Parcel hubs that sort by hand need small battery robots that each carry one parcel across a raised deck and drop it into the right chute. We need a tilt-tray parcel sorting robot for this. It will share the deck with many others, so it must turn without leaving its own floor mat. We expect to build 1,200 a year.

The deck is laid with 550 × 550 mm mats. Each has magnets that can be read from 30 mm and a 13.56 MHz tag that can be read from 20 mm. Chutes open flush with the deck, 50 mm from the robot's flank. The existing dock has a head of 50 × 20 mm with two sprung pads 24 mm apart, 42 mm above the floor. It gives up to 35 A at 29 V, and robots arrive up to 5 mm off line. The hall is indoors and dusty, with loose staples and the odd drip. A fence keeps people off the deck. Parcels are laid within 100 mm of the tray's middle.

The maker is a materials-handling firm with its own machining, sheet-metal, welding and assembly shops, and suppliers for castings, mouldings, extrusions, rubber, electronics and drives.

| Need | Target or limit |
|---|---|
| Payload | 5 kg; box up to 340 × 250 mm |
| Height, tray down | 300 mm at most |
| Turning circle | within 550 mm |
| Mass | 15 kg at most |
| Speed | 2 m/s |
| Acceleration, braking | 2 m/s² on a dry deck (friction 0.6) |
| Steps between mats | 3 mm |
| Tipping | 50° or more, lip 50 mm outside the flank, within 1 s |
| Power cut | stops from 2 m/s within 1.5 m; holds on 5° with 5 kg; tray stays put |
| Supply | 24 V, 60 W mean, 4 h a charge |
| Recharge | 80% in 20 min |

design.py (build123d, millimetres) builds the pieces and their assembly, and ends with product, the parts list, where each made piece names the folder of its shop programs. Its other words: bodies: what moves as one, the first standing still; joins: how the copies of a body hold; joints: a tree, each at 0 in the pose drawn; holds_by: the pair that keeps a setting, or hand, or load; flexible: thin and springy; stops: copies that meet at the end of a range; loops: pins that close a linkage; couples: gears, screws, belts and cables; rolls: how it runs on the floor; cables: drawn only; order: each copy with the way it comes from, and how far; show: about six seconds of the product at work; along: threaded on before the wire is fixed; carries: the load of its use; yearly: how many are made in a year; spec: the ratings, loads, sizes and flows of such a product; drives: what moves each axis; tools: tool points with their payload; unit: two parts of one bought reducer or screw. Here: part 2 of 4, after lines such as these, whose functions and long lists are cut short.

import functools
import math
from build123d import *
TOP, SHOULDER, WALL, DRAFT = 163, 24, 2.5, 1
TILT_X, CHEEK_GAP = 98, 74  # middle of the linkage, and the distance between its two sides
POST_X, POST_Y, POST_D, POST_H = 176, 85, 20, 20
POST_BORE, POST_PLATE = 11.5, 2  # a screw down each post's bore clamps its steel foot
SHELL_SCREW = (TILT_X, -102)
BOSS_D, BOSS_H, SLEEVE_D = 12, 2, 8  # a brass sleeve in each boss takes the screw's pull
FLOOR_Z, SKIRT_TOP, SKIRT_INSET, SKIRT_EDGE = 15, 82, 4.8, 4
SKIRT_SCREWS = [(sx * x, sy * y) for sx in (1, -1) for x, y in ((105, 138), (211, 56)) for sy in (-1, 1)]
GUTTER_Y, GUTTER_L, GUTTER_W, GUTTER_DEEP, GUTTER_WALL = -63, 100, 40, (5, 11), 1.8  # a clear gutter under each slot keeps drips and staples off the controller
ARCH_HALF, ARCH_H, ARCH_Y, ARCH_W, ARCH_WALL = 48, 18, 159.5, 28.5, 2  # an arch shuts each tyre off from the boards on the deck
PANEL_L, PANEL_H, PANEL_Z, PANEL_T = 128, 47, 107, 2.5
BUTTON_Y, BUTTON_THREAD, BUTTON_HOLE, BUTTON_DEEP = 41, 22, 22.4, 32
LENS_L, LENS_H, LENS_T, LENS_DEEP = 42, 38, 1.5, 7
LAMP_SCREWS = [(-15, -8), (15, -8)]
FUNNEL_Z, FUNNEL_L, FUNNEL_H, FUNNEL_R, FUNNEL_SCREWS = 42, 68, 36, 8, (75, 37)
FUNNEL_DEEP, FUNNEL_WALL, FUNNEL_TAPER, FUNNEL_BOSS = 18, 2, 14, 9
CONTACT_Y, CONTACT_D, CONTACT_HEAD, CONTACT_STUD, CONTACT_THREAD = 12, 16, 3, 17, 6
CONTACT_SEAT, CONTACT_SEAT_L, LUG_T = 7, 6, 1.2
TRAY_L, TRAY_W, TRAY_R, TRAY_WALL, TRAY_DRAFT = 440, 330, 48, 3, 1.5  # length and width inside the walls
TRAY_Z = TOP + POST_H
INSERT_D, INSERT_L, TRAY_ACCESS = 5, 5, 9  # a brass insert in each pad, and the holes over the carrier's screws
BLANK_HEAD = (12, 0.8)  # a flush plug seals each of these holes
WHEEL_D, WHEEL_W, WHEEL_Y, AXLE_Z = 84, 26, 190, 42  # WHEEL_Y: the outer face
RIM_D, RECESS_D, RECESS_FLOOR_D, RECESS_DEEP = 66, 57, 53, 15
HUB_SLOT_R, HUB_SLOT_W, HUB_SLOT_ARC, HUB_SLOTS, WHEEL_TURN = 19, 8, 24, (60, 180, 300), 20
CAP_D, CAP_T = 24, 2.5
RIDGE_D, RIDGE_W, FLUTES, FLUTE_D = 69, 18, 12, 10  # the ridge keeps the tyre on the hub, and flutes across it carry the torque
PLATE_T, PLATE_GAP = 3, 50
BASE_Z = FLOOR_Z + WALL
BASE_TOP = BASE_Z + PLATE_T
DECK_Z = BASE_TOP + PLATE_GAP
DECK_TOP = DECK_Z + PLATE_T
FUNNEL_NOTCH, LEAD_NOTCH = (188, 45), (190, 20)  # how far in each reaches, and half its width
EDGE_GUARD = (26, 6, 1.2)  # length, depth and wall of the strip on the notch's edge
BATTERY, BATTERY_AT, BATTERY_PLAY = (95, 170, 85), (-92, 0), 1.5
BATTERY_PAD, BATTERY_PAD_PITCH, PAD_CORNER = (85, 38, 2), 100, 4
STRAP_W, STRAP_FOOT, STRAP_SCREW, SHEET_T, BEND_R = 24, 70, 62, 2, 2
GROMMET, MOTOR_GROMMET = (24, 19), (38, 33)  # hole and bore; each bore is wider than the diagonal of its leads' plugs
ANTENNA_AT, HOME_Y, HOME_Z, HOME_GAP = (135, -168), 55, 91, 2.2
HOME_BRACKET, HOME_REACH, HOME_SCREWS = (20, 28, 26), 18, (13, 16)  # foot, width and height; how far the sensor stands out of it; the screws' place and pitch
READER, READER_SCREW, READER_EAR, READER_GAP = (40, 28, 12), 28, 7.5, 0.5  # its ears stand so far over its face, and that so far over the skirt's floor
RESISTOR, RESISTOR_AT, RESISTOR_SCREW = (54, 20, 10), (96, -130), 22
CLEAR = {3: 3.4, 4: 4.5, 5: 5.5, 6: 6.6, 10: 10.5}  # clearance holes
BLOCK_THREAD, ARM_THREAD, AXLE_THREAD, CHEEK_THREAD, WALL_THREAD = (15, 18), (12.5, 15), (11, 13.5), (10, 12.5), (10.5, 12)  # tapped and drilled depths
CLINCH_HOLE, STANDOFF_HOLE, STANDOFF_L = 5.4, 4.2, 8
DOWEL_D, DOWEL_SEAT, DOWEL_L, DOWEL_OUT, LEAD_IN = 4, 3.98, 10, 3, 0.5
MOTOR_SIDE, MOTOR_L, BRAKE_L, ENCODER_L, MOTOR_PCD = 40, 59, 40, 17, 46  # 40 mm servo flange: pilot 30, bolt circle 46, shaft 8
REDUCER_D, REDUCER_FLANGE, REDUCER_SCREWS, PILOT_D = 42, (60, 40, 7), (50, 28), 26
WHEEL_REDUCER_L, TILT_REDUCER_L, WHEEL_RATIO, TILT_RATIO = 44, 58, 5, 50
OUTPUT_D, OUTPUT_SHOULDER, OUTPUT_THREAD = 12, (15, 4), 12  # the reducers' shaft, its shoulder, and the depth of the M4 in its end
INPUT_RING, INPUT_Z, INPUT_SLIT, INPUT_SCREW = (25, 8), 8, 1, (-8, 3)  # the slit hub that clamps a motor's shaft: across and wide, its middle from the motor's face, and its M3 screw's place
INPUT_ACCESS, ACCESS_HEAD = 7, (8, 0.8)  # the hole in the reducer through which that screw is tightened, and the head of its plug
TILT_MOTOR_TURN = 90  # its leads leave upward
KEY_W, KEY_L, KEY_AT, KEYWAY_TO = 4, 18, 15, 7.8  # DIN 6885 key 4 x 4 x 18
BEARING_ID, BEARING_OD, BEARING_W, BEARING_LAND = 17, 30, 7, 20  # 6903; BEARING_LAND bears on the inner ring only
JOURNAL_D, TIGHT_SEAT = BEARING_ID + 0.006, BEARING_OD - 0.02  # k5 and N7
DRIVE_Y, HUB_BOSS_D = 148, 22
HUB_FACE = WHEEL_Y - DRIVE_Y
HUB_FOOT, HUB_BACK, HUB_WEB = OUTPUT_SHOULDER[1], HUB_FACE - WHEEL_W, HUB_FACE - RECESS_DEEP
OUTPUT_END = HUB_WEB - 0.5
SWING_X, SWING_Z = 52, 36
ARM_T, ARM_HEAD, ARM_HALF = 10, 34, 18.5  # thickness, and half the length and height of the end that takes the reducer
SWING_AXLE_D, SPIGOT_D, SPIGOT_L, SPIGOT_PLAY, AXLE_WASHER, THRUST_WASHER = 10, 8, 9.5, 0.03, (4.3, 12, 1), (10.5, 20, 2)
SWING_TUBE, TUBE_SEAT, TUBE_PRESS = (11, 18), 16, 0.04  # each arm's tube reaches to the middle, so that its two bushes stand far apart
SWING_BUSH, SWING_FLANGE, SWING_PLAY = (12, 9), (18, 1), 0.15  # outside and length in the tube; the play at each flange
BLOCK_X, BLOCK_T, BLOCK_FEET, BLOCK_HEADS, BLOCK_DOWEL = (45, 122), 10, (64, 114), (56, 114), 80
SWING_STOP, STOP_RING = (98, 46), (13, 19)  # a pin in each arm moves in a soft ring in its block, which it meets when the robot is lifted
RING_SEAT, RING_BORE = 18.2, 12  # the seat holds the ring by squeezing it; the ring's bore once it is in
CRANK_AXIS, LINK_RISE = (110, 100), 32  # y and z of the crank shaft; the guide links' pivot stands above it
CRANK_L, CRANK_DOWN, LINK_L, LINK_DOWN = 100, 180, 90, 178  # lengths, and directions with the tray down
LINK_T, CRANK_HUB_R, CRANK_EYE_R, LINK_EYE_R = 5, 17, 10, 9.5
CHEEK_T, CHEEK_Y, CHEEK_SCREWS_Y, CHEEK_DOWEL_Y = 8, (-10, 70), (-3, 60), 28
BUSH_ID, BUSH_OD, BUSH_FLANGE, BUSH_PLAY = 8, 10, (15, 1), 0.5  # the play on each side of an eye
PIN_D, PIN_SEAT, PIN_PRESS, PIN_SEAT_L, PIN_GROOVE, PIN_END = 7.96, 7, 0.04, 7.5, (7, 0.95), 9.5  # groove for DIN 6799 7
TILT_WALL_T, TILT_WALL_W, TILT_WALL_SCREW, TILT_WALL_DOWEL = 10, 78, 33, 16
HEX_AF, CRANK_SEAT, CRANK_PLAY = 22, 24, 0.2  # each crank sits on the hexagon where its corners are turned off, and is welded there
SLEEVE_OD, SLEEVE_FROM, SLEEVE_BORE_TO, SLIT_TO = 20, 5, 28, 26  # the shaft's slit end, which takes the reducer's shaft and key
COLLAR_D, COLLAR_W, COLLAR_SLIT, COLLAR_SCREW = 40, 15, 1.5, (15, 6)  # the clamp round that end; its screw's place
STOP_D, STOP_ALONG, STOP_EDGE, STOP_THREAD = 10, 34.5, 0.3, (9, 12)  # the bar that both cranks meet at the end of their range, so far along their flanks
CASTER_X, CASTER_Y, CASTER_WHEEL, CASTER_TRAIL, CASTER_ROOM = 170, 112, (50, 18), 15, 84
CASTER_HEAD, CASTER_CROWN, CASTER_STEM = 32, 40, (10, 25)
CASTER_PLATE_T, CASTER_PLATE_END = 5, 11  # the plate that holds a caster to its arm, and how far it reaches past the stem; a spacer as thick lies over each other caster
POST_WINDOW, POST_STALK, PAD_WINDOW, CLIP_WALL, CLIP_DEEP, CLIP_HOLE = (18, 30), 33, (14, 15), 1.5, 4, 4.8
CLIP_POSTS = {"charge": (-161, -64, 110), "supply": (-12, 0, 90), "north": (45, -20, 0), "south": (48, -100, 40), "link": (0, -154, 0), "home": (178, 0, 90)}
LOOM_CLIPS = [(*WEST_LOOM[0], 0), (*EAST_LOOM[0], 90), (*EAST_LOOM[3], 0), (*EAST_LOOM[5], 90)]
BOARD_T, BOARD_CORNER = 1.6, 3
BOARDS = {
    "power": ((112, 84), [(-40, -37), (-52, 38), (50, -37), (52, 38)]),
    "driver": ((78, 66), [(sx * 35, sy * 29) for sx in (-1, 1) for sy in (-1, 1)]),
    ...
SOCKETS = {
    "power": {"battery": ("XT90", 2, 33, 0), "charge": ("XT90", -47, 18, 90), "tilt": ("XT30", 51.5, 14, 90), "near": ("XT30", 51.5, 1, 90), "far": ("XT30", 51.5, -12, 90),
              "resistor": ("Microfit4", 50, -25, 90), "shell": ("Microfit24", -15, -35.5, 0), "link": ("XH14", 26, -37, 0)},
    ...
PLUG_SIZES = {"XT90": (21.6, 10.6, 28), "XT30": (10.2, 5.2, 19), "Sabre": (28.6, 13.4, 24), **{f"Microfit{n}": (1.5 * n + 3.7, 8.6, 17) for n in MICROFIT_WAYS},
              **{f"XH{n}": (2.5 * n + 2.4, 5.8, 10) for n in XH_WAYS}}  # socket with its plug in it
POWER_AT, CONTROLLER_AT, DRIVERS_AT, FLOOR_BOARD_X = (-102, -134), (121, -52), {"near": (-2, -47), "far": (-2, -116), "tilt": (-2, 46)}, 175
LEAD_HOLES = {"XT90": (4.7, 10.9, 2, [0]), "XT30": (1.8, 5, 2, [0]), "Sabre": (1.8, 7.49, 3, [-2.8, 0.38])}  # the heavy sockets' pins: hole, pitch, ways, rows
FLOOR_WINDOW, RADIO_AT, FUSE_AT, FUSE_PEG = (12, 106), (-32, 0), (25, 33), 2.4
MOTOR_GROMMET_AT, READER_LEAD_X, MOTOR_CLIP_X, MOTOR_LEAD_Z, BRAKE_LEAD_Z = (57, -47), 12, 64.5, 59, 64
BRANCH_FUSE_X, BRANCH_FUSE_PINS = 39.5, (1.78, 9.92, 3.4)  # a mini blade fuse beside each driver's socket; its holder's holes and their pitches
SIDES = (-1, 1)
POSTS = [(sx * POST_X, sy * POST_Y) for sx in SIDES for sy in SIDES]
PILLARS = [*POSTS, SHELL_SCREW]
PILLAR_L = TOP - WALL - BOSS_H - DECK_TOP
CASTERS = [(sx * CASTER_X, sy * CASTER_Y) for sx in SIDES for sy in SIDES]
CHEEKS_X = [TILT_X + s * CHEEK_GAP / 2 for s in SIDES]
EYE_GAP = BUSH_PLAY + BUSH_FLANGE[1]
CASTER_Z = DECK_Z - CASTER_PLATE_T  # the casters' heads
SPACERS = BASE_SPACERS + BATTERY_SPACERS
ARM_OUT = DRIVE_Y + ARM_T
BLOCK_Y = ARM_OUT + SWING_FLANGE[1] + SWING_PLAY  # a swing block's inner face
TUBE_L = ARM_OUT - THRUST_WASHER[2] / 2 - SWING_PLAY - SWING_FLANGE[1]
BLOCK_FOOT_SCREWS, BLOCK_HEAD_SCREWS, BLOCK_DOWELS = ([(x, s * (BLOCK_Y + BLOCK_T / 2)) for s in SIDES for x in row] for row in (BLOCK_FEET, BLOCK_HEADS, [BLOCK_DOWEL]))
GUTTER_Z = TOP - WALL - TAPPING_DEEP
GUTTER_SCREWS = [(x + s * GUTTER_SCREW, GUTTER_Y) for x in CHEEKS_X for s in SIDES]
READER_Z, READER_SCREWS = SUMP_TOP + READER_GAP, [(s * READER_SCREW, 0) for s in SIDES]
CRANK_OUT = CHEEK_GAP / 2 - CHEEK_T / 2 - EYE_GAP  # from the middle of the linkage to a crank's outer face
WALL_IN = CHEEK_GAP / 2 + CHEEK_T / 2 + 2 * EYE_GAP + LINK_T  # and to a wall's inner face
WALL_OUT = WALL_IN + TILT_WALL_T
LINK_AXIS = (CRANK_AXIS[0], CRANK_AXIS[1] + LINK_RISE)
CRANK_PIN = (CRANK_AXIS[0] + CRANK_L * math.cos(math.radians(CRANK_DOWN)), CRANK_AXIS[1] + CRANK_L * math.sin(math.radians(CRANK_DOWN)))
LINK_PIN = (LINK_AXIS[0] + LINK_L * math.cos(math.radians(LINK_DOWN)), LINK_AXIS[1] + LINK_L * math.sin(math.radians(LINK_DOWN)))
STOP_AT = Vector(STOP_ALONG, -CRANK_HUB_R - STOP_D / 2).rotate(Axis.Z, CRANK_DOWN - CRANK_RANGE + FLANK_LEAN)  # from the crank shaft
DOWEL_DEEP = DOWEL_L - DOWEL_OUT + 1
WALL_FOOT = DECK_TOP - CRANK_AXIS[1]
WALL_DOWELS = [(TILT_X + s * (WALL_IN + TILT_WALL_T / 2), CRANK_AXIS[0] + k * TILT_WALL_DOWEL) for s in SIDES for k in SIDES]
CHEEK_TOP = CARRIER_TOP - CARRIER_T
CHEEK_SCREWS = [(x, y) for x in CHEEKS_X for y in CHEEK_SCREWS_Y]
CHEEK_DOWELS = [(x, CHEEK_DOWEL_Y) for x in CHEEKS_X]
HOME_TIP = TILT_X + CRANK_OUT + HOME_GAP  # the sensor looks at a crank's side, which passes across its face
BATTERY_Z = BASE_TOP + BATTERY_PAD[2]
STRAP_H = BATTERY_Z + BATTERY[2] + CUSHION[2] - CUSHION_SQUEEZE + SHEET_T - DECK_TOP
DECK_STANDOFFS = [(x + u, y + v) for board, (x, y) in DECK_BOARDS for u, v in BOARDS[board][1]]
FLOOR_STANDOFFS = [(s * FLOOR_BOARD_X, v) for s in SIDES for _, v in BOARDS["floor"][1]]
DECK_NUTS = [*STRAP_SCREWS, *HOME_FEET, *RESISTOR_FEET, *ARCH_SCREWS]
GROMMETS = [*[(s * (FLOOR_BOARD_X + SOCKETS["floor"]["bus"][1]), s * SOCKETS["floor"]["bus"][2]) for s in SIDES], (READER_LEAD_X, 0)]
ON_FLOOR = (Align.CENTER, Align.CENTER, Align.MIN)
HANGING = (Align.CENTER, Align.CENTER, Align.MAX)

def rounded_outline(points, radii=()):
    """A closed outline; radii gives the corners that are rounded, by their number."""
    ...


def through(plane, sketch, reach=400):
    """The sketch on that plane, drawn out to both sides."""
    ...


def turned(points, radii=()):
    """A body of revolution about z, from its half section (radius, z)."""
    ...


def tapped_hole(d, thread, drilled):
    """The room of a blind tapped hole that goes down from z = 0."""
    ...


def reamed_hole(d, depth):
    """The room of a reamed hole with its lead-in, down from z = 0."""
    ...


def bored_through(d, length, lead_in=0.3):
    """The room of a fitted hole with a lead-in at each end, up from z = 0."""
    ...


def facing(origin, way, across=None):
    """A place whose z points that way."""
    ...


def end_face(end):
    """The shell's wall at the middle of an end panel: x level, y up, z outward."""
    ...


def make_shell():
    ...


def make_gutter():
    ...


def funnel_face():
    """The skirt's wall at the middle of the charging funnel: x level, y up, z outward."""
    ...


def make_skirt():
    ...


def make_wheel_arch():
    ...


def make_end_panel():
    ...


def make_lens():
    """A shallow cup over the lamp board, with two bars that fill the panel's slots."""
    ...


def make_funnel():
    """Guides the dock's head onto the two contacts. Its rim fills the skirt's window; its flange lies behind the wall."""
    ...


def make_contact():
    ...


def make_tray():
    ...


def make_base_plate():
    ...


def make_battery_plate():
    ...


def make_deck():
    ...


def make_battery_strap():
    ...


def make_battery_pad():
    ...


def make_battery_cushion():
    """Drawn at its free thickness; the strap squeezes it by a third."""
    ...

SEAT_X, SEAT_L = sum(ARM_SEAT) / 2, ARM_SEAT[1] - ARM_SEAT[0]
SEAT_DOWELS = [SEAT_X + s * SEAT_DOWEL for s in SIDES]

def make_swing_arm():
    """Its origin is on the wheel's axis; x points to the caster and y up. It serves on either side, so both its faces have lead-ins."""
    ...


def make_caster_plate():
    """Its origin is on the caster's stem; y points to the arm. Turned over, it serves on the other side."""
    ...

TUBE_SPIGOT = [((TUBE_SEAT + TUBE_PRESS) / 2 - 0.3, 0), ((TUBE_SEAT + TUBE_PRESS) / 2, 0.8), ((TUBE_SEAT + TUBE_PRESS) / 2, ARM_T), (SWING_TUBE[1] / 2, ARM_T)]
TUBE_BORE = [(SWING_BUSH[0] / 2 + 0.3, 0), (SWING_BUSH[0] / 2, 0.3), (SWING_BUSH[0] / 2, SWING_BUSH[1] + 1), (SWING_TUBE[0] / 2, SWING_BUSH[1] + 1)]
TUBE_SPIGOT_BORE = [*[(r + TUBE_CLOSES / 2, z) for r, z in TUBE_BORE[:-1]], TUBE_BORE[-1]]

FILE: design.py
def make_swing_tube():
    """Its end at z = 0 is pressed into the arm, up to the shoulder. A bush sits in each end."""
    return turned([*TUBE_SPIGOT, (SWING_TUBE[1] / 2, TUBE_L), *[(r, TUBE_L - z) for r, z in TUBE_BORE], *TUBE_SPIGOT_BORE[::-1]])


SPIGOT_R = (SPIGOT_D - SPIGOT_PLAY) / 2
AXLE_END = [(SPIGOT_R - LEAD_IN, BLOCK_Y + SPIGOT_L), (SPIGOT_R, BLOCK_Y + SPIGOT_L - LEAD_IN), (SPIGOT_R, BLOCK_Y), (SWING_AXLE_D / 2 - 0.3, BLOCK_Y), (SWING_AXLE_D / 2, BLOCK_Y - 0.3)]


def make_swing_axle():
    """Lies along z, with its origin in the middle. A screw at each end draws its shoulder against a block."""
    end = BLOCK_Y + SPIGOT_L
    with BuildPart() as axle:
        add(turned([(0, end), *AXLE_END, *[(r, -z) for r, z in AXLE_END[::-1]], (0, -end)]))
        add([facing((0, 0, s * end), (0, 0, s)) * tapped_hole(4, *AXLE_THREAD) for s in SIDES], mode=Mode.SUBTRACT)
    return axle.part


def swing_block_outline(stock=0.0):
    """Drawn where it stands: x is the robot's x, y its height."""
    left, right = BLOCK_X
    return rounded_outline([(left, BASE_TOP - stock), (right, BASE_TOP - stock), (right, DECK_Z + stock), (left, DECK_Z + stock)])


def make_swing_block():
    """Stands between base plate and deck, and holds one end of the swing axle and a stop ring. It serves on either side."""
    with BuildPart() as block:
        extrude(swing_block_outline(), amount=BLOCK_T)
        add([Pos(SWING_X, SWING_Z) * bored_through(SPIGOT_D, BLOCK_T), Pos(*SWING_STOP) * bored_through(RING_SEAT, BLOCK_T, LEAD_IN)], mode=Mode.SUBTRACT)
        add([facing((x, y, BLOCK_T / 2), (0, way, 0)) * tapped_hole(5, *BLOCK_THREAD) for row, y, way in ((BLOCK_FEET, BASE_TOP, -1), (BLOCK_HEADS, DECK_Z, 1)) for x in row], mode=Mode.SUBTRACT)
        add(facing((BLOCK_DOWEL, BASE_TOP, BLOCK_T / 2), (0, -1, 0)) * reamed_hole(DOWEL_SEAT, DOWEL_DEEP), mode=Mode.SUBTRACT)
    return block.part


def ring_section(bore, outside, length, edge=0.3):
    """Half section of a plain ring with broken edges."""
    a, b = bore / 2, outside / 2
    return [(a + edge, 0), (b - edge, 0), (b, edge), (b, length - edge), (b - edge, length), (a + edge, length), (a, length - edge), (a, edge)]


HUB_CAP = (CLEAR[4], CAP_D, CAP_T)


def make_hub_cap():
    return turned(ring_section(*HUB_CAP))


RIDGE_FROM = HUB_BACK + (WHEEL_W - RIDGE_W) / 2
HUB_RIM = [(RIM_D / 2, HUB_BACK), (RIM_D / 2, RIDGE_FROM - 1.5), (RIDGE_D / 2, RIDGE_FROM), (RIDGE_D / 2, RIDGE_FROM + RIDGE_W), (RIM_D / 2, RIDGE_FROM + RIDGE_W + 1.5), (RIM_D / 2, HUB_FACE)]
HUB_BOSS = [(HUB_BOSS_D / 2 - 0.3, HUB_FOOT), (HUB_BOSS_D / 2, HUB_FOOT + 0.3), (HUB_BOSS_D / 2, HUB_BACK)]
HUB_RECESS = [(RECESS_D / 2 + 1, HUB_FACE), (RECESS_D / 2, HUB_FACE - 1), (RECESS_FLOOR_D / 2, HUB_WEB), (OUTPUT_D / 2 + LEAD_IN, HUB_WEB), (OUTPUT_D / 2, HUB_WEB - LEAD_IN)]
FLUTE_R = (RIM_D + FLUTE_D) / 2 + 0.1  # the flutes stop short of the lands on which the tyre's mould shuts


@functools.cache
def hub_blank():
    return turned([(OUTPUT_D / 2, HUB_FOOT + LEAD_IN), (OUTPUT_D / 2 + LEAD_IN, HUB_FOOT), *HUB_BOSS, *HUB_RIM, *HUB_RECESS])


def hub_slots():
    with BuildSketch() as slots:
        for angle in HUB_SLOTS:
            SlotArc(Edge.make_circle(HUB_SLOT_R, start_angle=angle - HUB_SLOT_ARC / 2, end_angle=angle + HUB_SLOT_ARC / 2), HUB_SLOT_W)
    return slots.sketch


def hub_flutes():
    with BuildSketch() as flutes:
        with PolarLocations(FLUTE_R, FLUTES):
            Circle(FLUTE_D / 2)
    return flutes.sketch


@functools.cache
def make_hub():
    """Sits on the reducer's keyed shaft; the centre screw draws it against the shaft's shoulder."""
    with BuildPart() as hub:
        add(hub_blank())
        for openings in (hub_slots(), hub_flutes()):
            extrude(openings, amount=HUB_FACE, dir=(0, 0, 1), mode=Mode.SUBTRACT)
        with Locations((KEYWAY_TO / 2, 0)):
            Box(KEYWAY_TO, KEY_W, HUB_FACE, align=ON_FLOOR, mode=Mode.SUBTRACT)
    return hub.part


@functools.cache
def make_tyre():
    middle = HUB_BACK + WHEEL_W / 2
    with BuildPart() as tyre:
        add(turned([(WHEEL_D / 2 - 0.4, HUB_BACK), (WHEEL_D / 2, middle), (WHEEL_D / 2 - 0.4, HUB_FACE), HUB_RIM[-1], HUB_RIM[0]], {0: 2.5, 2: 2.5}))
        add(make_hub(), mode=Mode.SUBTRACT)
    return tyre.part


# ================================================================ Tilt linkage
def lever_outline(length, hub, eye):
    """A lever along x, from a round hub at the origin to a round eye."""
    sine = (hub - eye) / length
    cosine = math.sqrt(1 - sine * sine)
    with BuildSketch() as lever:
        with BuildLine():
            flank = Line((hub * sine, -hub * cosine), (length + eye * sine, -eye * cosine))
            ThreePointArc(flank @ 1, (length + eye, 0), (length + eye * sine, eye * cosine))
            back = Line((length + eye * sine, eye * cosine), (hub * sine, hub * cosine))
            ThreePointArc(back @ 1, (-hub, 0), flank @ 0)
        make_face()
    return lever.sketch


def crank_seat(play=0.0):
    """The hexagon with its corners turned off."""
    with BuildSketch() as seat:
        RegularPolygon((HEX_AF + play) / 2, 6, major_radius=False)
        Circle((CRANK_SEAT + play) / 2, mode=Mode.INTERSECT)
    return seat.sketch


def make_crank():
    with BuildPart() as crank:
        with BuildSketch():
            add(lever_outline(CRANK_L, CRANK_HUB_R, CRANK_EYE_R))
            add(crank_seat(CRANK_PLAY), mode=Mode.SUBTRACT)
            with Locations((CRANK_L, 0)):
                Circle(BUSH_OD / 2, mode=Mode.SUBTRACT)
        extrude(amount=LINK_T)
    return crank.part


def make_guide_link():
    with BuildPart() as link:
        with BuildSketch():
            add(lever_outline(LINK_L, LINK_EYE_R, LINK_EYE_R))
            with Locations((0, 0), (LINK_L, 0)):
                Circle(BUSH_OD / 2, mode=Mode.SUBTRACT)
        extrude(amount=LINK_T)
    return link.part


def cheek_outline(stock=0.0):
    """Drawn where it stands with the tray down: x is the robot's y, y its height."""
    (y0, y1), top, (ay, az), (by, bz) = CHEEK_Y, CHEEK_TOP, CRANK_PIN, LINK_PIN
    return rounded_outline([(y1, top + stock), (y0, top + stock), (y0, top - 12), (ay - 11, top - 28), (ay - 11, az - 11), (ay + 9, az - 11), (by + 13, bz), (y1, top - 12)], {2: 5, 3: 10, 4: 9, 5: 9, 6: 15, 7: 5})


def make_cheek():
    with BuildPart() as cheek:
        with BuildSketch():
            add(cheek_outline())
            with Locations(CRANK_PIN, LINK_PIN):
                Circle(PIN_SEAT / 2, mode=Mode.SUBTRACT)
        extrude(amount=CHEEK_T)
        add([facing((y, CHEEK_TOP, CHEEK_T / 2), (0, 1, 0)) * tapped_hole(4, *CHEEK_THREAD) for y in CHEEK_SCREWS_Y], mode=Mode.SUBTRACT)
        add(facing((CHEEK_DOWEL_Y, CHEEK_TOP, CHEEK_T / 2), (0, 1, 0)) * reamed_hole(DOWEL_SEAT, DOWEL_DEEP), mode=Mode.SUBTRACT)
    return cheek.part


def tilt_wall_outline(stock=0.0):
    half = TILT_WALL_W / 2
    return rounded_outline([(-half, WALL_FOOT - stock), (half, WALL_FOOT - stock), (half, LINK_RISE + 5), (0, LINK_RISE + 10), (-half, LINK_RISE + 5)], {2: 6, 3: 30, 4: 6})


def make_tilt_wall():
    """Its origin is on the crank shaft, on the outer face; z points inward and y up. It serves on either side: one wall takes the reducer, the other the bearing."""
    lip, seat = TILT_WALL_T - BEARING_W, TIGHT_SEAT / 2
    with BuildPart() as wall:
        with BuildSketch():
            add(tilt_wall_outline())
            with GridLocations(*REDUCER_SCREWS, 2, 2):
                Circle(2, mode=Mode.SUBTRACT)
            with Locations(*[(s * STOP_AT.X, STOP_AT.Y) for s in SIDES]):
                Circle(CLEAR[5] / 2, mode=Mode.SUBTRACT)
        extrude(amount=TILT_WALL_T)
        add(turned([(0, 0), (PILOT_D / 2, 0), (PILOT_D / 2, lip), (seat, lip), (seat, TILT_WALL_T - LEAD_IN), (seat + LEAD_IN, TILT_WALL_T), (0, TILT_WALL_T)]), mode=Mode.SUBTRACT)
        add(Pos(0, LINK_RISE, TILT_WALL_T) * reamed_hole(PIN_SEAT, TILT_WALL_T), mode=Mode.SUBTRACT)
        for s in SIDES:
            add(facing((s * TILT_WALL_SCREW, WALL_FOOT, TILT_WALL_T / 2), (0, -1, 0)) * tapped_hole(5, *WALL_THREAD), mode=Mode.SUBTRACT)
            add(facing((s * TILT_WALL_DOWEL, WALL_FOOT, TILT_WALL_T / 2), (0, -1, 0)) * reamed_hole(DOWEL_SEAT, DOWEL_DEEP), mode=Mode.SUBTRACT)
    return wall.part


STOP_L = 2 * WALL_IN


def make_stop_bar():
    """Ties the two walls together, and ends the cranks' range."""
    with BuildPart() as bar:
        Cylinder(STOP_D / 2, STOP_L, align=ON_FLOOR)
        chamfer(bar.edges().filter_by(GeomType.CIRCLE), STOP_EDGE)
        add([facing((0, 0, z), (0, 0, way)) * tapped_hole(5, *STOP_THREAD) for z, way in ((0, -1), (STOP_L, 1))], mode=Mode.SUBTRACT)
    return bar.part


SEAT_FROM, SEAT_TO, JOURNAL_FROM = WALL_OUT - CRANK_OUT, WALL_OUT + CRANK_OUT, WALL_OUT + WALL_IN
HEX_FROM, HEX_TO, SHAFT_END, HEX_CORNER = SEAT_FROM + LINK_T, SEAT_TO - LINK_T, JOURNAL_FROM + BEARING_W, HEX_AF / math.sqrt(3)
SHAFT_DRIVEN_END = [(SLEEVE_OD / 2 - LEAD_IN, SLEEVE_FROM), (SLEEVE_OD / 2, SLEEVE_FROM + LEAD_IN), (SLEEVE_OD / 2, SEAT_FROM), (CRANK_SEAT / 2, SEAT_FROM), (CRANK_SEAT / 2, HEX_FROM), (HEX_CORNER + 0.5, HEX_FROM)]
SHAFT_PLAIN_END = [(JOURNAL_D / 2 - LEAD_IN, SHAFT_END), (JOURNAL_D / 2, SHAFT_END - LEAD_IN), (JOURNAL_D / 2, JOURNAL_FROM), (BEARING_LAND / 2, JOURNAL_FROM), (BEARING_LAND / 2, SEAT_TO),
                   (CRANK_SEAT / 2, SEAT_TO), (CRANK_SEAT / 2, HEX_TO), (HEX_CORNER + 0.5, HEX_TO)]


def make_crank_shaft():
    """A hexagon bar; z is measured from the reducer's face. The reducer's shaft carries its slit end, with the key in the slit, and a bearing the other."""
    with BuildPart() as shaft:
        with BuildSketch():
            RegularPolygon(HEX_AF / 2, 6, major_radius=False)
        extrude(amount=SHAFT_END)
        add(turned([(0, SLEEVE_FROM), *SHAFT_DRIVEN_END, *SHAFT_PLAIN_END[::-1], (0, SHAFT_END)]), mode=Mode.INTERSECT)
        add(facing((0, 0, SLEEVE_FROM), (0, 0, -1)) * reamed_hole(OUTPUT_D, SLEEVE_BORE_TO - SLEEVE_FROM), mode=Mode.SUBTRACT)
        Box(2 * SLEEVE_OD, KEY_W, SLIT_TO, align=ON_FLOOR, mode=Mode.SUBTRACT)
    return shaft.part


PIN_GROOVE_AT = EYE_GAP + LINK_T + BUSH_PLAY
PIN_SECTION = [((PIN_SEAT + PIN_PRESS) / 2 - 0.3, -PIN_SEAT_L), ((PIN_SEAT + PIN_PRESS) / 2, 0.8 - PIN_SEAT_L), ((PIN_SEAT + PIN_PRESS) / 2, 0), (PIN_D / 2, 0), (PIN_D / 2, PIN_GROOVE_AT), (PIN_GROOVE[0] / 2, PIN_GROOVE_AT),
               (PIN_GROOVE[0] / 2, PIN_GROOVE_AT + PIN_GROOVE[1]), (PIN_D / 2, PIN_GROOVE_AT + PIN_GROOVE[1]), (PIN_D / 2, PIN_END - 0.3), (PIN_D / 2 - 0.3, PIN_END)]


def make_pivot_pin():
    """Its shoulder is at z = 0; the end below is knurled and pressed in."""
    return turned([(0, -PIN_SEAT_L), *PIN_SECTION, (0, PIN_END)])


# ================================================================ Boards
BRANCH_FUSES = {name: (BRANCH_FUSE_X, SOCKETS["power"][name][2] + LEAD_HOLES["XT30"][1] / 2) for name in DRIVERS_AT}


def board_hole(name):
    return 2.5 if name == "lamp" else 3.2

def bare_board(name):
    size, holes = BOARDS[name]
    with BuildPart() as board:
        with BuildSketch():
            RectangleRounded(*size, BOARD_CORNER)
            with Locations(*holes):
                Circle(board_hole(name) / 2, mode=Mode.SUBTRACT)
            for kind, x, y, turn in SOCKETS[name].values():
                if kind in LEAD_HOLES:
                    d, pitch, ways, rows = LEAD_HOLES[kind]
                    with Locations(Pos(x, y) * Rot(0, 0, turn)), Locations(*[(0, row) for row in rows]), GridLocations(pitch, 0, ways, 1):
                        Circle(d / 2, mode=Mode.SUBTRACT)
            if name == "power":
                with Locations(FUSE_AT):
                    Circle(FUSE_PEG / 2, mode=Mode.SUBTRACT)
                with Locations(*BRANCH_FUSES.values()), GridLocations(*BRANCH_FUSE_PINS[1:], 2, 2):
                    Circle(BRANCH_FUSE_PINS[0] / 2, mode=Mode.SUBTRACT)
        extrude(amount=BOARD_T)
    return board.part


def make_power_board():
    return bare_board("power")


def make_driver_board():
    return bare_board("driver")


def make_controller_board():
    return bare_board("controller")


def make_floor_board():
    return bare_board("floor")


def make_lamp_board():
    return bare_board("lamp")


# ================================================================ Bought parts
def tube(bore, outside, length, start=0.0):
    return turned([(bore / 2, start), (outside / 2, start), (outside / 2, start + length), (bore / 2, start + length)])


@functools.cache
def screw(kind, d, length):
    r = d / 2
    head, high = {"ISO4762": ({3: 5.5, 4: 7, 5: 8.5, 6: 10}.get(d), d), "ISO7380": ({4: 7.6, 5: 9.5, 6: 10.5}.get(d), 0.55 * d), "ISO7045": (5.6, 2.4), "TAPPING": (1.9 * d, 0.83 * d)}[kind]
    crown = [(head / 2, high)] if kind == "ISO4762" else [(head / 2, 0.2 * high), (0.42 * head, 0.65 * high), (0.24 * head, high)]
    with BuildPart() as fastener:
        add(turned([(0, -length), (r, -length), (r, 0), (head / 2, 0), *crown, (0, high)]))
        with BuildSketch(Plane.XY.offset(high)):
            RegularPolygon(0.3 * d, 6, major_radius=False)
        extrude(amount=-0.6 * high, mode=Mode.SUBTRACT)
    return fastener.part


@functools.cache
def hexagon(thread, flats, length, tapped=None):
    """A nut, or a spacer that is tapped so deep from each end."""
    with BuildPart() as nut:
        with BuildSketch():
            RegularPolygon(flats / 2, 6, major_radius=False)
        extrude(amount=length)
        Cylinder(thread / 2, tapped or length, align=ON_FLOOR, mode=Mode.SUBTRACT)
        if tapped:
            with Locations((0, 0, length)):
                Cylinder(thread / 2, tapped, align=HANGING, mode=Mode.SUBTRACT)
    return nut.part


@functools.cache
def open_ring(bore, outside, thickness, gap):
    """An E-clip, open toward +x."""
    with BuildPart() as ring:
        add(tube(bore, outside, thickness))
        with Locations((outside / 2, 0)):
            Box(outside, gap, 3 * thickness, mode=Mode.SUBTRACT)
    return ring.part


def clinch_nut():
    return turned([(2, -0.9), (CLINCH_HOLE / 2, -0.9), (CLINCH_HOLE / 2, 0), (3.95, 0), (3.95, 2), (2, 2)])


def dowel():
    r = DOWEL_D / 2
    return turned([(0, 0), (r - 0.4, 0), (r, 0.4), (r, DOWEL_L - 0.4), (r - 0.4, DOWEL_L), (0, DOWEL_L)])


def lock_nut():
    """M10, with its nylon ring."""
    with BuildPart() as nut:
        add(hexagon(10, 16, 8.4))
        add(tube(10, 15, 3, 8.4))
    return nut.part


def clamp_collar():
    """Slit toward +x; its screw comes from +y."""
    x, seat = COLLAR_SCREW
    with BuildPart() as collar:
        add(tube(SLEEVE_OD, COLLAR_D, COLLAR_W))
        with Locations((COLLAR_D / 2, 0)):
            Box(COLLAR_D, COLLAR_SLIT, COLLAR_W, align=ON_FLOOR, mode=Mode.SUBTRACT)
        add(facing((x, 0, COLLAR_W / 2), (0, 1, 0)) * turned([(0, -20), (3, -20), (3, 0), (CLEAR[6] / 2, 0), (CLEAR[6] / 2, seat), (5.25, seat), (5.25, 20), (0, 20)]), mode=Mode.SUBTRACT)
    return collar.part


def bush():
    """As it lies on its pin, whose shoulder is at z = 0."""
    bore, r, flange, end = BUSH_ID / 2 + 0.02, BUSH_OD / 2 + 0.025, BUSH_FLANGE[0] / 2, EYE_GAP + LINK_T
    return turned([(bore, BUSH_PLAY), (flange, BUSH_PLAY), (flange, EYE_GAP), (r, EYE_GAP), (r, end - 0.3), (r - 0.3, end), (bore, end)])


def swing_bush():
    """Its flange lies under z = 0."""
    bore, r, length, (flange, thick) = SWING_AXLE_D / 2 + 0.03, SWING_BUSH[0] / 2 + 0.025, SWING_BUSH[1], SWING_FLANGE
    return turned([(bore, -thick), (flange / 2, -thick), (flange / 2, 0), (r, 0), (r, length - 0.3), (r - 0.3, length), (bore, length)])


def blanking_plug():
    """Its top is at z = 0, flush with the tray's floor."""
    (head, thick), r, tip = BLANK_HEAD, TRAY_ACCESS / 2 + 0.025, -TRAY_WALL - 1.8
    return turned([(0, 0), (head / 2, 0), (head / 2, -thick), (r, -thick), (r, -TRAY_WALL), (r + 0.4, -TRAY_WALL), (r - 0.4, tip), (r - 1.2, tip), (r - 1.2, -1.5), (0, -1.5)])


def grommet(hole, bore):
    a, b, c = bore / 2, hole / 2, hole / 2 + 2.5
    return turned([(a, -1.8), (b - 0.5, -1.8), (b + 0.8, -0.4), (b + 0.8, 0), (b, 0), (b, PLATE_T), (c, PLATE_T), (c, PLATE_T + 1.8), (a, PLATE_T + 1.8)], {0: 1, 7: 1, 8: 1})


def edge_guard():
    """A U-section over the edge of a plate that lies toward +x."""
    length, depth, t = EDGE_GUARD
    section = rounded_outline([(depth, 0), (depth, -t), (-t, -t), (-t, PLATE_T + t), (depth, PLATE_T + t), (depth, PLATE_T), (0, PLATE_T), (0, 0)], {2: t, 3: t})
    return through(Plane.XZ, section, length / 2)


def rest_post():
    return turned([(POST_BORE / 2, POST_PLATE), (POST_D / 2, POST_PLATE), (POST_D / 2, POST_H), (POST_BORE / 2, POST_H)], {2: 1.5})


def clip_loop(window, low):
    """The loop that holds the leads, which run along x; low is the height of its window's foot."""
    width, height = window
    with BuildPart() as loop:
        with BuildSketch(Plane.YZ):
            with Locations((0, low + height / 2)):
                RectangleRounded(width + 2 * CLIP_WALL, height + 2 * CLIP_WALL, 3)
                RectangleRounded(width, height, 1.5, mode=Mode.SUBTRACT)
        extrude(amount=CLIP_DEEP / 2, both=True)
    return loop.part


def clip_post():
    """Its hollow barb snaps into the deck, whose top is at z = 0."""
    r, top = CLIP_HOLE / 2 - 0.05, POST_STALK - 0.5
    with BuildPart() as post:
        add(turned([(r - 0.8, -PLATE_T - 3), (r - 0.4, -PLATE_T - 3), (r + 0.45, -PLATE_T), (r, -PLATE_T), (r, 0), (5, 0), (5, CLIP_WALL), (1.9, CLIP_WALL), (1.9, top), (0, top), (0, 0), (r - 0.8, 0)]))
        add(clip_loop(POST_WINDOW, POST_STALK))
    return post.part


def clip_pad():
    with BuildPart() as pad:
        Box(16, 18, CLIP_WALL, align=ON_FLOOR)
        add(clip_loop(PAD_WINDOW, CLIP_WALL + 0.5))
    return pad.part


MOTOR_SCREWS = [(s * MOTOR_PCD / 2 * math.sqrt(0.5), k * MOTOR_PCD / 2 * math.sqrt(0.5)) for s in SIDES for k in SIDES]
MOTOR_GLAND = MOTOR_SIDE / 2 + 4


def motor_stator():
    """Flange at z = 0, body below. The phase lead leaves toward +x."""
    with BuildPart() as motor:
        with BuildSketch():
            RectangleRounded(MOTOR_SIDE, MOTOR_SIDE, 2)
        extrude(amount=-MOTOR_L)
        Cylinder(14.98, 2.5, align=ON_FLOOR)
        with BuildSketch(Plane.XY.offset(-5)):
            with Locations(*[(x * 1.2, y * 1.2) for x, y in MOTOR_SCREWS]):
                RectangleRounded(14.5, 14.5, 4)
        extrude(amount=-MOTOR_L, mode=Mode.SUBTRACT)
        with Locations(*MOTOR_SCREWS):
            Cylinder(CLEAR[4] / 2, 5, align=HANGING, mode=Mode.SUBTRACT)
        with Locations((MOTOR_SIDE / 2, 0, 3 - MOTOR_L)):
            Box(2 * (MOTOR_GLAND - MOTOR_SIDE / 2), 10, 6)
        add(turned([(0, 3), (4.05, 3), (4.05, -8), (10, -8), (10, 8 - MOTOR_L), (4.05, 8 - MOTOR_L), (4.05, -MOTOR_L), (0, -MOTOR_L)]), mode=Mode.SUBTRACT)
    return motor.part


def motor_rotor(length):
    """length: of the motor with its brake."""
    with BuildPart() as rotor:
        add(turned([(0, 18), (3.5, 18), (4, 17.5), (4, -8.1), (9.7, -8.1), (9.7, 8.1 - MOTOR_L), (4, 8.1 - MOTOR_L), (4, -length - 8), (0, -length - 8)]))
        with Locations((4, 0, 11)):
            Box(2.4, 3, 12)  # key
    return rotor.part


def motor_brake(length):
    with BuildPart() as brake:
        add(tube(8.1, MOTOR_SIDE - 2, length, -MOTOR_L - length))
        with Locations((MOTOR_SIDE / 2, 0, -MOTOR_L - length / 2)):
            Box(2 * (MOTOR_GLAND - MOTOR_SIDE / 2), 10, 6)
    return brake.part


def motor_encoder(length):
    with BuildPart() as encoder:
        add(turned([(4.5, -length), (18, -length), (18, -length - ENCODER_L), (0, -length - ENCODER_L), (0, -length - 9), (4.5, -length - 9)], {2: 2}))
        with Locations((MOTOR_SIDE / 2, 0, -3 - length)):
            Box(2 * (MOTOR_GLAND - MOTOR_SIDE / 2), 10, 6)
    return encoder.part


def input_screw_line(y):
    """The place at that y on the axis of the screw in a reducer's input hub, looking outward; z = 0 is the motor's face."""
    return facing((INPUT_SCREW[0], y, INPUT_Z), (0, 1, 0))


def reducer_case(length, turn=0):
    """Mounting face at z = 0; the motor sits on the face at -length, turned by so much."""
    with BuildPart() as case:
        Cylinder(REDUCER_D / 2 - 0.2, length, align=HANGING)
        Cylinder(PILOT_D / 2 - 0.01, 2, align=ON_FLOOR)
        with BuildSketch():
            RectangleRounded(*REDUCER_FLANGE[:2], 4)
            with GridLocations(*REDUCER_SCREWS, 2, 2):
                Circle(CLEAR[4] / 2, mode=Mode.SUBTRACT)
        extrude(amount=-REDUCER_FLANGE[2])
        with BuildSketch(Plane.XY.offset(-length)):
            RectangleRounded(REDUCER_D, REDUCER_D, 3)
        extrude(amount=12)
        with Locations(*[(x, y, -length) for x, y in MOTOR_SCREWS]):
            Cylinder(2, 10, align=ON_FLOOR, mode=Mode.SUBTRACT)
        add(turned([(0, 2), (OUTPUT_SHOULDER[0] / 2 + 0.05, 2), (OUTPUT_SHOULDER[0] / 2 + 0.05, -10), (17, -10), (17, 19 - length), (7.05, 19 - length), (7.05, 3 - length), (15, 3 - length), (15, -length), (0, -length)]), mode=Mode.SUBTRACT)
        with Locations(Pos(0, 0, -length) * Rot(0, 0, turn)):
            Cylinder(INPUT_RING[0] / 2 + 0.5, INPUT_Z + INPUT_RING[1] / 2 + 0.5, align=ON_FLOOR, mode=Mode.SUBTRACT)
            with Locations(input_screw_line(0)):
                Cylinder(INPUT_ACCESS / 2, REDUCER_D, align=ON_FLOOR, mode=Mode.SUBTRACT)
    return case.part


def reducer_output(length):
    """Planet carrier and keyed output shaft, which runs in two ball bearings of the case."""
    r, shoulder = OUTPUT_D / 2 - 0.01, OUTPUT_SHOULDER[0] / 2
    with BuildPart() as output:
        add(turned([(0, OUTPUT_END), (r - LEAD_IN, OUTPUT_END), (r, OUTPUT_END - LEAD_IN), (r, HUB_FOOT), (shoulder, HUB_FOOT), (shoulder, -10.1), (16.5, -10.1), (16.5, 22 - length), (0, 22 - length)]))
        with BuildSketch(Plane.YZ.offset(OUTPUT_D / 2 - 2.5)):
            with Locations((0, KEY_AT)):
                SlotOverall(KEY_L, KEY_W - 0.02, rotation=90)
        extrude(amount=KEY_W)
        with Locations((0, 0, OUTPUT_END)):
            Cylinder(2, OUTPUT_THREAD, align=HANGING, mode=Mode.SUBTRACT)
    return output.part


def reducer_input():
    """Sun gear with its keyed clamp hub, slit toward -x; z = 0 is the motor's face. The motor's shaft slides in, and the screw from +y draws the slit shut."""
    (across, wide), seat = INPUT_RING, INPUT_SCREW[1]
    r, mouth, back = across / 2, INPUT_Z - wide / 2, INPUT_Z + wide / 2
    with BuildPart() as sun:
        add(turned([(4 + LEAD_IN, mouth), (r, mouth), (r, back), (7, back), (7, 19.1), (8, 19.1), (8, 21.9), (0, 21.9), (0, 18.5), (4, 18.5), (4, mouth + LEAD_IN)]))
        with Locations((4, 0, 11)):
            Box(2.8, 3, 14, mode=Mode.SUBTRACT)
        with Locations((-r, 0)):
            Box(across, INPUT_SLIT, 18, align=ON_FLOOR, mode=Mode.SUBTRACT)
        add(input_screw_line(0) * turned([(0, -r), (1.5, -r), (1.5, 0), (CLEAR[3] / 2, 0), (CLEAR[3] / 2, seat), (3, seat), (3, r), (0, r)]), mode=Mode.SUBTRACT)
    return sun.part


def access_plug():
    """Its head bears on z = 0."""
    (head, thick), r = ACCESS_HEAD, INPUT_ACCESS / 2 + 0.025
    return turned([(0, thick), (head / 2, thick), (head / 2, 0), (r, 0), (r, -4), (r - LEAD_IN, -5), (0, -5)])


def caster_stem():
    """z = 0 is the face of its head, which bears under its plate or spacer."""
    (d, length), head = CASTER_STEM, CASTER_HEAD / 2
    return turned([(0, length), (d / 2, length), (d / 2, 0), (head, 0), (head, -4), (6, -4), (6, -11.2), (12, -11.2), (12, -13), (0, -13)])


def caster_fork():
    """z = 0 is the face of the stem's head; the wheel trails toward -x."""
    axle, half = CASTER_WHEEL[0] / 2 - CASTER_Z, CASTER_WHEEL[1] / 2 + 0.5
    leg = rounded_outline([(15, -8), (-15, -8), (-CASTER_TRAIL - 9, axle - 8), (-CASTER_TRAIL + 7, axle - 8)], {2: 6, 3: 6})
    with BuildPart() as fork:
        add([Pos(0, s * (half + 1)) * through(Plane.XZ, leg, 1) for s in SIDES])
        with Locations((0, 0, -11.1)):
            Cylinder(12.5, 3, align=HANGING, mode=Mode.SUBTRACT)
        add(tube(12.1, CASTER_CROWN, 7, -11.1))
        with Locations((-CASTER_TRAIL, 0, axle)):
            Cylinder(3, 2 * half + 7, rotation=(90, 0, 0))
    return fork.part


def caster_wheel():
    r, half = CASTER_WHEEL[0] / 2, CASTER_WHEEL[1] / 2
    return turned([(3.05, -half - 0.4), (6, -half - 0.4), (6, -half), (r, -half), (r, half), (6, half), (6, half + 0.4), (3.05, half + 0.4)], {3: 3, 4: 3})


BATTERY_GLANDS = [(-4, -50, BATTERY[2] + 4), (0, -26, BATTERY[2] + 4)]  # the supply leads, and the data lead


def battery():
    with BuildPart() as pack:
        Box(*BATTERY, align=ON_FLOOR)
        fillet(pack.edges(), 4)
        for gland, r in zip(BATTERY_GLANDS, (9, 4)):
            with Locations(gland):
                Cylinder(r, 5, align=HANGING)
    return pack.part


def tag_reader():
    """z = 0 is the face through which its coil looks down."""
    with BuildPart() as reader:
        with BuildSketch():
            RectangleRounded(*READER[:2], 4)
        extrude(amount=READER[2])
        with BuildSketch(Plane.XY.offset(READER_EAR)):
            SlotCenterToCenter(2 * READER_SCREW, 9)
            with GridLocations(2 * READER_SCREW, 0, 2, 1):
                Circle(CLEAR[3] / 2, mode=Mode.SUBTRACT)
        extrude(amount=BOARD_T)
    return reader.part


def brake_resistor():
    """Its lead leaves the end toward -x, beside the screw."""
    length, width, high = RESISTOR
    with BuildPart() as resistor:
        Box(length, width, SHEET_T, align=ON_FLOOR)
        Box(2 * RESISTOR_SCREW - 10, width, high, align=ON_FLOOR)
        with GridLocations(2 * RESISTOR_SCREW, 0, 2, 1):
            Cylinder(CLEAR[4] / 2, SHEET_T, align=ON_FLOOR, mode=Mode.SUBTRACT)
    return resistor.part


def steel_button():
    r = BUTTON_THREAD / 2
    return turned([(0, 3.6), (5, 3.3), (9, 2.4), (9, 1.9), (9.4, 1.9), (9.4, 2.4), (11.3, 2.4), (12.5, 1), (12.5, 0), (r, 0), (r, -18), (9, -18), (9, -BUTTON_DEEP), (0, -BUTTON_DEEP)])


def main_switch():
    r = BUTTON_THREAD / 2
    with BuildPart() as switch:
        add(turned([(0, 1.5), (10.5, 1.5), (10.5, 2.5), (13, 2.5), (14, 1.2), (14, 0), (r, 0), (r, -18), (9, -18), (9, -BUTTON_DEEP), (0, -BUTTON_DEEP)]))
        with Locations((0, 0, 1.5)):
            Cylinder(10, 3.4, rotation=(8, 0, 0))
    return switch.part


def ring_terminal():
    """The barrel points to +y."""
    with BuildPart() as lug:
        with BuildSketch():
            Circle(6)
            with Locations((0, 6)):
                Rectangle(7, 12)
            Circle(3.2, mode=Mode.SUBTRACT)
        extrude(amount=LUG_T)
        with Locations((0, 12, 3.5)):
            Cylinder(3.5, 8, rotation=(90, 0, 0))
    return lug.part


HOME_L, ANTENNA_LEAD = 40, (0, 8, 5)


def home_bracket():
    """Its origin is on the deck, under the face that looks toward the crank."""
    (foot, width, high), t = HOME_BRACKET, SHEET_T
    section = rounded_outline([(0, 0), (foot, 0), (foot, t), (t, t), (t, high), (0, high)], {0: 2 * t, 3: t})
    with BuildPart() as bracket:
        add(through(Plane.XZ, section, width / 2))
        with Locations((HOME_SCREWS[0], 0)), GridLocations(0, HOME_SCREWS[1], 1, 2):
            Cylinder(CLEAR[4] / 2, t, align=ON_FLOOR, mode=Mode.SUBTRACT)
        with Locations((0, 0, HOME_Z - DECK_TOP)):
            Cylinder(4.2, 2 * t, rotation=(0, 90, 0), mode=Mode.SUBTRACT)
    return bracket.part


def home_sensor():
    """Its sensing face is at z = 0."""
    return turned([(0, 0), (3.4, 0), (3.4, -2), (4, -2), (4, 4 - HOME_L), (2.5, 4 - HOME_L), (2.5, -HOME_L), (0, -HOME_L)])


def antenna():
    return turned([(0, -9), (3, -9), (3, 0), (ANTENNA_LEAD[1], 0), (ANTENNA_LEAD[1], 10), (4.5, 13), (3.5, 70), (0, 70)], {6: 2.5})


@functools.cache
def plug(kind):
    """A board socket with its keyed plug in it."""
    length, width, high = PLUG_SIZES[kind]
    with BuildPart() as mated:
        Box(length, width, 0.7 * high, align=ON_FLOOR)
        chamfer(mated.edges().filter_by(Axis.Z).group_by(Axis.X)[0], width / 4 if kind.startswith("XT") else 0.3)
        with Locations((0.3, 0, 0.7 * high)):
            Box(length - 2, width - 1.2, 0.3 * high, align=ON_FLOOR)
    return mated.part


# ================================================================ Where things stand
UP, DOWN = (0, 0, 1), (0, 0, -1)
DRIVES = [facing((0, s * DRIVE_Y, AXLE_Z), (0, s, 0), (1, 0, 0)) for s in SIDES]
SWING_TUBES = [facing((SWING_X, s * ARM_OUT, SWING_Z), (0, -s, 0), UP) for s in SIDES]
AXLE_ENDS = [facing((SWING_X, s * (BLOCK_Y + BLOCK_T), SWING_Z), (0, s, 0), UP) for s in SIDES]
STOP_PINS = [facing((SWING_STOP[0], s * ARM_OUT, SWING_STOP[1]), (0, s, 0), UP) for s in SIDES]
CASTER_PLATES = [facing((CASTER_X, s * CASTER_Y, CASTER_Z + CASTER_PLATE_T / 2), (0, 0, s), (1, 0, 0)) * Pos(0, 0, -CASTER_PLATE_T / 2) for s in SIDES]
SEAT_SCREWS, SEAT_PINS = ([(x, s * (ARM_OUT - ARM_T / 2)) for s in SIDES for x in row] for row in ([SEAT_X], SEAT_DOWELS))
CASTER_WASHERS = [Pos(x, y, DECK_Z if x > 0 else DECK_TOP) for x, y in CASTERS]
WHEELS = [drive * Rot(0, 0, WHEEL_TURN) for drive in DRIVES]
TILT_WALLS = [facing((TILT_X + s * WALL_OUT, *CRANK_AXIS), (-s, 0, 0), (0, -s, 0)) for s in SIDES]
TILT_DRIVE = TILT_WALLS[0]
CRANK_SHAFT = TILT_DRIVE * Rot(0, 0, CRANK_DOWN)
MOTORS = [*[drive * Pos(0, 0, -WHEEL_REDUCER_L) for drive in DRIVES], TILT_DRIVE * Pos(0, 0, -TILT_REDUCER_L) * Rot(0, 0, TILT_MOTOR_TURN)]
BEARING = TILT_WALLS[1] * Pos(0, 0, TILT_WALL_T - BEARING_W)
COLLAR = CRANK_SHAFT * Pos(0, 0, SLIT_TO - COLLAR_W)
HOME = facing((HOME_TIP, HOME_Y, HOME_Z), (-1, 0, 0), (0, 1, 0))
READER_PLACE = Pos(0, 0, READER_Z)
CLIP_PADS = {"motor": Pos(MOTOR_CLIP_X, 0, DECK_Z) * Rot(0, 0, 90) * Rot(180, 0, 0), "strap": Pos(*BATTERY_AT, DECK_TOP + STRAP_H), "tilt": MOTORS[2] * Pos(MOTOR_SIDE / 2, 0, -20) * Rot(0, 90, 0),
             **{f"loom {k}": Pos(x, y, TOP - WALL) * Rot(0, 0, turn) * Rot(180, 0, 0) for k, (x, y, turn) in enumerate(LOOM_CLIPS, 1)}}
PIVOTS = [*[facing((x - s * CHEEK_T / 2, *CRANK_PIN), (-s, 0, 0), UP) for s, x in zip(SIDES, CHEEKS_X)],  # each pin's shoulder: cranks, guide links' eyes, guide links' feet
          *[facing((x + s * CHEEK_T / 2, *LINK_PIN), (s, 0, 0), UP) for s, x in zip(SIDES, CHEEKS_X)],
          *[facing((TILT_X + s * WALL_IN, *LINK_AXIS), (-s, 0, 0), DOWN) for s in SIDES]]
STOP_ENDS = [facing((TILT_X + s * WALL_OUT, CRANK_AXIS[0] + STOP_AT.X, CRANK_AXIS[1] + STOP_AT.Y), (s, 0, 0)) for s in SIDES]
PANELS = [Location(end_face(s)) for s in SIDES]
BUTTONS = [panel * Pos(s * BUTTON_Y, 0, PANEL_T) for panel in PANELS for s in SIDES]  # stop a, main switch, stop b, start
FUNNEL = Location(funnel_face())
CONTACTS = [FUNNEL * Pos(s * CONTACT_Y, 0, -FUNNEL_DEEP) for s in SIDES]
WASHER_AT = CONTACT_SEAT_L + 1.6
LUGS = [contact * Pos(0, 0, -WASHER_AT - 3) * Rot(0, 180, 0) for contact in CONTACTS]
BOARD_PLACES = {"Power board-1": ("power", Pos(*POWER_AT, DECK_Z + STANDOFF_L)), "Controller board-1": ("controller", Pos(*CONTROLLER_AT, DECK_Z + STANDOFF_L)),
                **{f"Driver board-{k}": ("driver", Pos(*at, DECK_Z + STANDOFF_L)) for k, at in enumerate(DRIVERS_AT.values(), 1)},
                **{f"Floor board-{k}": ("floor", Pos(s * FLOOR_BOARD_X, 0, BASE_Z + STANDOFF_L) * Rot(0, 0, 90 - 90 * s)) for k, s in enumerate(SIDES, 1)},
                **{f"Lamp board-{k}": ("lamp", panel * Pos(0, 0, -LENS_DEEP - BOARD_T)) for k, panel in enumerate(PANELS, 1)}}


def socket_place(board, name):
    kind_of_board, place = BOARD_PLACES[board]
    _, x, y, turn = SOCKETS[kind_of_board][name]
    return place * (Pos(x, y, 0) * Rot(0, 180, 0) if kind_of_board == "lamp" else Pos(x, y, BOARD_T)) * Rot(0, 0, turn)


PLUGS = {kind: [(board, name) for board, (sort, _) in BOARD_PLACES.items() for name, socket in SOCKETS[sort].items() if socket[0] == kind] for kind in PLUG_SIZES}


def at_height(places, z, way=UP):
    return [facing((x, y, z), way, (1, 0, 0)) for x, y in places]


def copies(shape, places):
    return [place * shape for place in places]


if __name__ == "__main__":
    assembly = Compound(children=[
        make_shell(),  # Shell-1
        make_skirt(),  # Skirt-1
        make_tray(),  # Tray-1
        *copies(blanking_plug(), at_height(CHEEK_SCREWS, TRAY_Z + TRAY_WALL)),  # Blanking plug
        *copies(make_gutter(), [Pos(x, GUTTER_Y, GUTTER_Z) for x in CHEEKS_X]),  # Gutter
        *copies(screw("TAPPING", 2.9, 9.5), at_height(GUTTER_SCREWS, GUTTER_Z - GUTTER_WALL, DOWN)),  # Gutter screw
        *copies(make_wheel_arch(), [Pos(0, s * ARCH_Y, DECK_TOP) * Rot(0, 0, 90 - 90 * s) for s in SIDES]),  # Wheel arch
        *copies(tube(6.3, SLEEVE_D + 0.08, WALL + BOSS_H), at_height(PILLARS, DECK_TOP + PILLAR_L)),  # Shell sleeve
        *copies(rest_post(), at_height(POSTS, TOP)),  # Rest post
        *copies(tube(6.4, POST_D, POST_PLATE), at_height(POSTS, TOP)),  # Post foot
        Pos(*SHELL_SCREW, TOP) * tube(6.4, 18, 1.6),  # Shell washer-1
        *copies(screw("ISO7380", 6, 16), at_height(POSTS, TOP + POST_PLATE) + at_height([SHELL_SCREW], TOP + 1.6)),  # Shell screw
        *copies(screw("ISO7380", 4, 8), at_height(SKIRT_SCREWS, FLOOR_Z, DOWN)),  # Skirt screw
        *copies(make_end_panel(), PANELS),  # End panel
        *copies(make_lens(), PANELS),  # Lens
        *copies(screw("TAPPING", 2.2, 6.5), [panel * Pos(x, y, -LENS_DEEP - BOARD_T) * Rot(180, 0, 0) for panel in PANELS for x, y in LAMP_SCREWS]),  # Lamp screw
        *copies(steel_button(), BUTTONS[::2]),  # Stop button
        BUTTONS[1] * main_switch(),  # Main switch-1
        BUTTONS[3] * steel_button(),  # Start button-1
        *copies(hexagon(BUTTON_THREAD, 25, 3), [button * Pos(0, 0, -PANEL_T - WALL - 3) for button in BUTTONS]),  # Button nut
        FUNNEL * make_funnel(),  # Funnel-1
        *copies(screw("TAPPING", 2.9, 9.5), [FUNNEL * place for place in GridLocations(*FUNNEL_SCREWS, 2, 2)]),  # Funnel screw
        *copies(make_contact(), CONTACTS),  # Contact
        *copies(hexagon(CONTACT_THREAD, 10, 3), [contact * Pos(0, 0, -WASHER_AT - z) for z in (3, 6 + LUG_T) for contact in CONTACTS]),  # Contact nut
        *copies(tube(6.4, 12, 1.6), [contact * Pos(0, 0, -WASHER_AT) for contact in CONTACTS]),  # Contact washer
        *copies(ring_terminal(), LUGS),  # Ring terminal

        Pos(0, 0, BASE_Z) * make_base_plate(),  # Base plate-1
        Pos(0, 0, BASE_Z) * make_battery_plate(),  # Battery plate-1
        Pos(0, 0, DECK_Z) * make_deck(),  # Deck-1
        *copies(hexagon(4, 7, PLATE_GAP, 12), at_height(SPACERS, BASE_TOP)),  # Deck spacer
        *copies(screw("ISO7380", 4, 10), at_height(SPACERS, BASE_Z, DOWN) + at_height(SPACERS, DECK_TOP)),  # Spacer screw
        *copies(hexagon(6, 10, PILLAR_L, 16), at_height(PILLARS, DECK_TOP)),  # Pillar
        *copies(screw("ISO7380", 6, 16), at_height(PILLARS, DECK_Z, DOWN)),  # Pillar screw
        *copies(clinch_nut(), at_height(SKIRT_SCREWS, BASE_TOP) + at_height(DECK_NUTS, DECK_Z, DOWN)),  # Clinch nut

        *copies(tube(3, STANDOFF_HOLE, STANDOFF_L), at_height(FLOOR_STANDOFFS, BASE_Z) + at_height(DECK_STANDOFFS, DECK_Z)),  # Standoff
        *copies(screw("ISO7045", 3, 6), at_height(FLOOR_STANDOFFS, BASE_Z + STANDOFF_L + BOARD_T) + at_height(DECK_STANDOFFS, DECK_Z + STANDOFF_L + BOARD_T)),  # Board screw
        *copies(dowel(), [*at_height(BLOCK_DOWELS, BASE_TOP - DOWEL_OUT), *at_height(WALL_DOWELS, DECK_TOP - DOWEL_OUT), *at_height(CHEEK_DOWELS, CHEEK_TOP + DOWEL_OUT, DOWN), *at_height(SEAT_PINS, CASTER_Z + DOWEL_OUT, DOWN)]),  # Dowel
        *copies(grommet(*GROMMET), at_height(GROMMETS, DECK_Z)),  # Grommet
        Pos(*MOTOR_GROMMET_AT, DECK_Z) * grommet(*MOTOR_GROMMET),  # Motor grommet-1
        *copies(clip_post(), [Pos(x, y, DECK_TOP) * Rot(0, 0, turn) for x, y, turn in CLIP_POSTS.values()]),  # Clip post
        *copies(clip_pad(), CLIP_PADS.values()),  # Clip pad
        Pos(-LEAD_NOTCH[0], 0, DECK_Z) * edge_guard(),  # Edge guard-1
        Pos(*BATTERY_AT, BATTERY_Z) * battery(),  # Battery-1
        *copies(make_battery_pad(), [Pos(BATTERY_AT[0], BATTERY_AT[1] + s * BATTERY_PAD_PITCH / 2, BASE_TOP) for s in SIDES]),  # Battery pad
        Pos(*BATTERY_AT, BATTERY_Z + BATTERY[2]) * make_battery_cushion(),  # Battery cushion-1
        Pos(*BATTERY_AT, DECK_TOP) * make_battery_strap(),  # Battery strap-1
        *copies(screw("ISO7380", 4, 8), at_height(DECK_NUTS, DECK_TOP + SHEET_T)),  # Deck screw

        *copies(make_swing_arm(), [Plane.XZ.offset(-s * (DRIVE_Y + ARM_T / 2) - ARM_T / 2) * Pos(0, AXLE_Z) for s in SIDES]),  # Swing arm
        *copies(make_swing_tube(), SWING_TUBES),  # Swing tube
        *copies(swing_bush(), [place * end for place in SWING_TUBES for end in (Pos(), Pos(0, 0, TUBE_L) * Rot(180, 0, 0))]),  # Swing bush
        facing((SWING_X, 0, SWING_Z), (0, 1, 0)) * make_swing_axle(),  # Swing axle-1
        facing((SWING_X, -THRUST_WASHER[2] / 2, SWING_Z), (0, 1, 0)) * tube(*THRUST_WASHER),  # Thrust washer-1
        *copies(tube(*AXLE_WASHER), AXLE_ENDS),  # Axle washer
        *copies(screw("ISO7380", 4, 10), [end * Pos(0, 0, AXLE_WASHER[2]) for end in AXLE_ENDS]),  # Axle screw
        *copies(make_caster_plate(), CASTER_PLATES),  # Caster plate
        *copies(screw("ISO4762", 5, 16), at_height(SEAT_SCREWS, DECK_Z)),  # Plate screw
        *copies(tube(RING_BORE, STOP_RING[1], BLOCK_T, BLOCK_Y - ARM_OUT), STOP_PINS),  # Stop ring
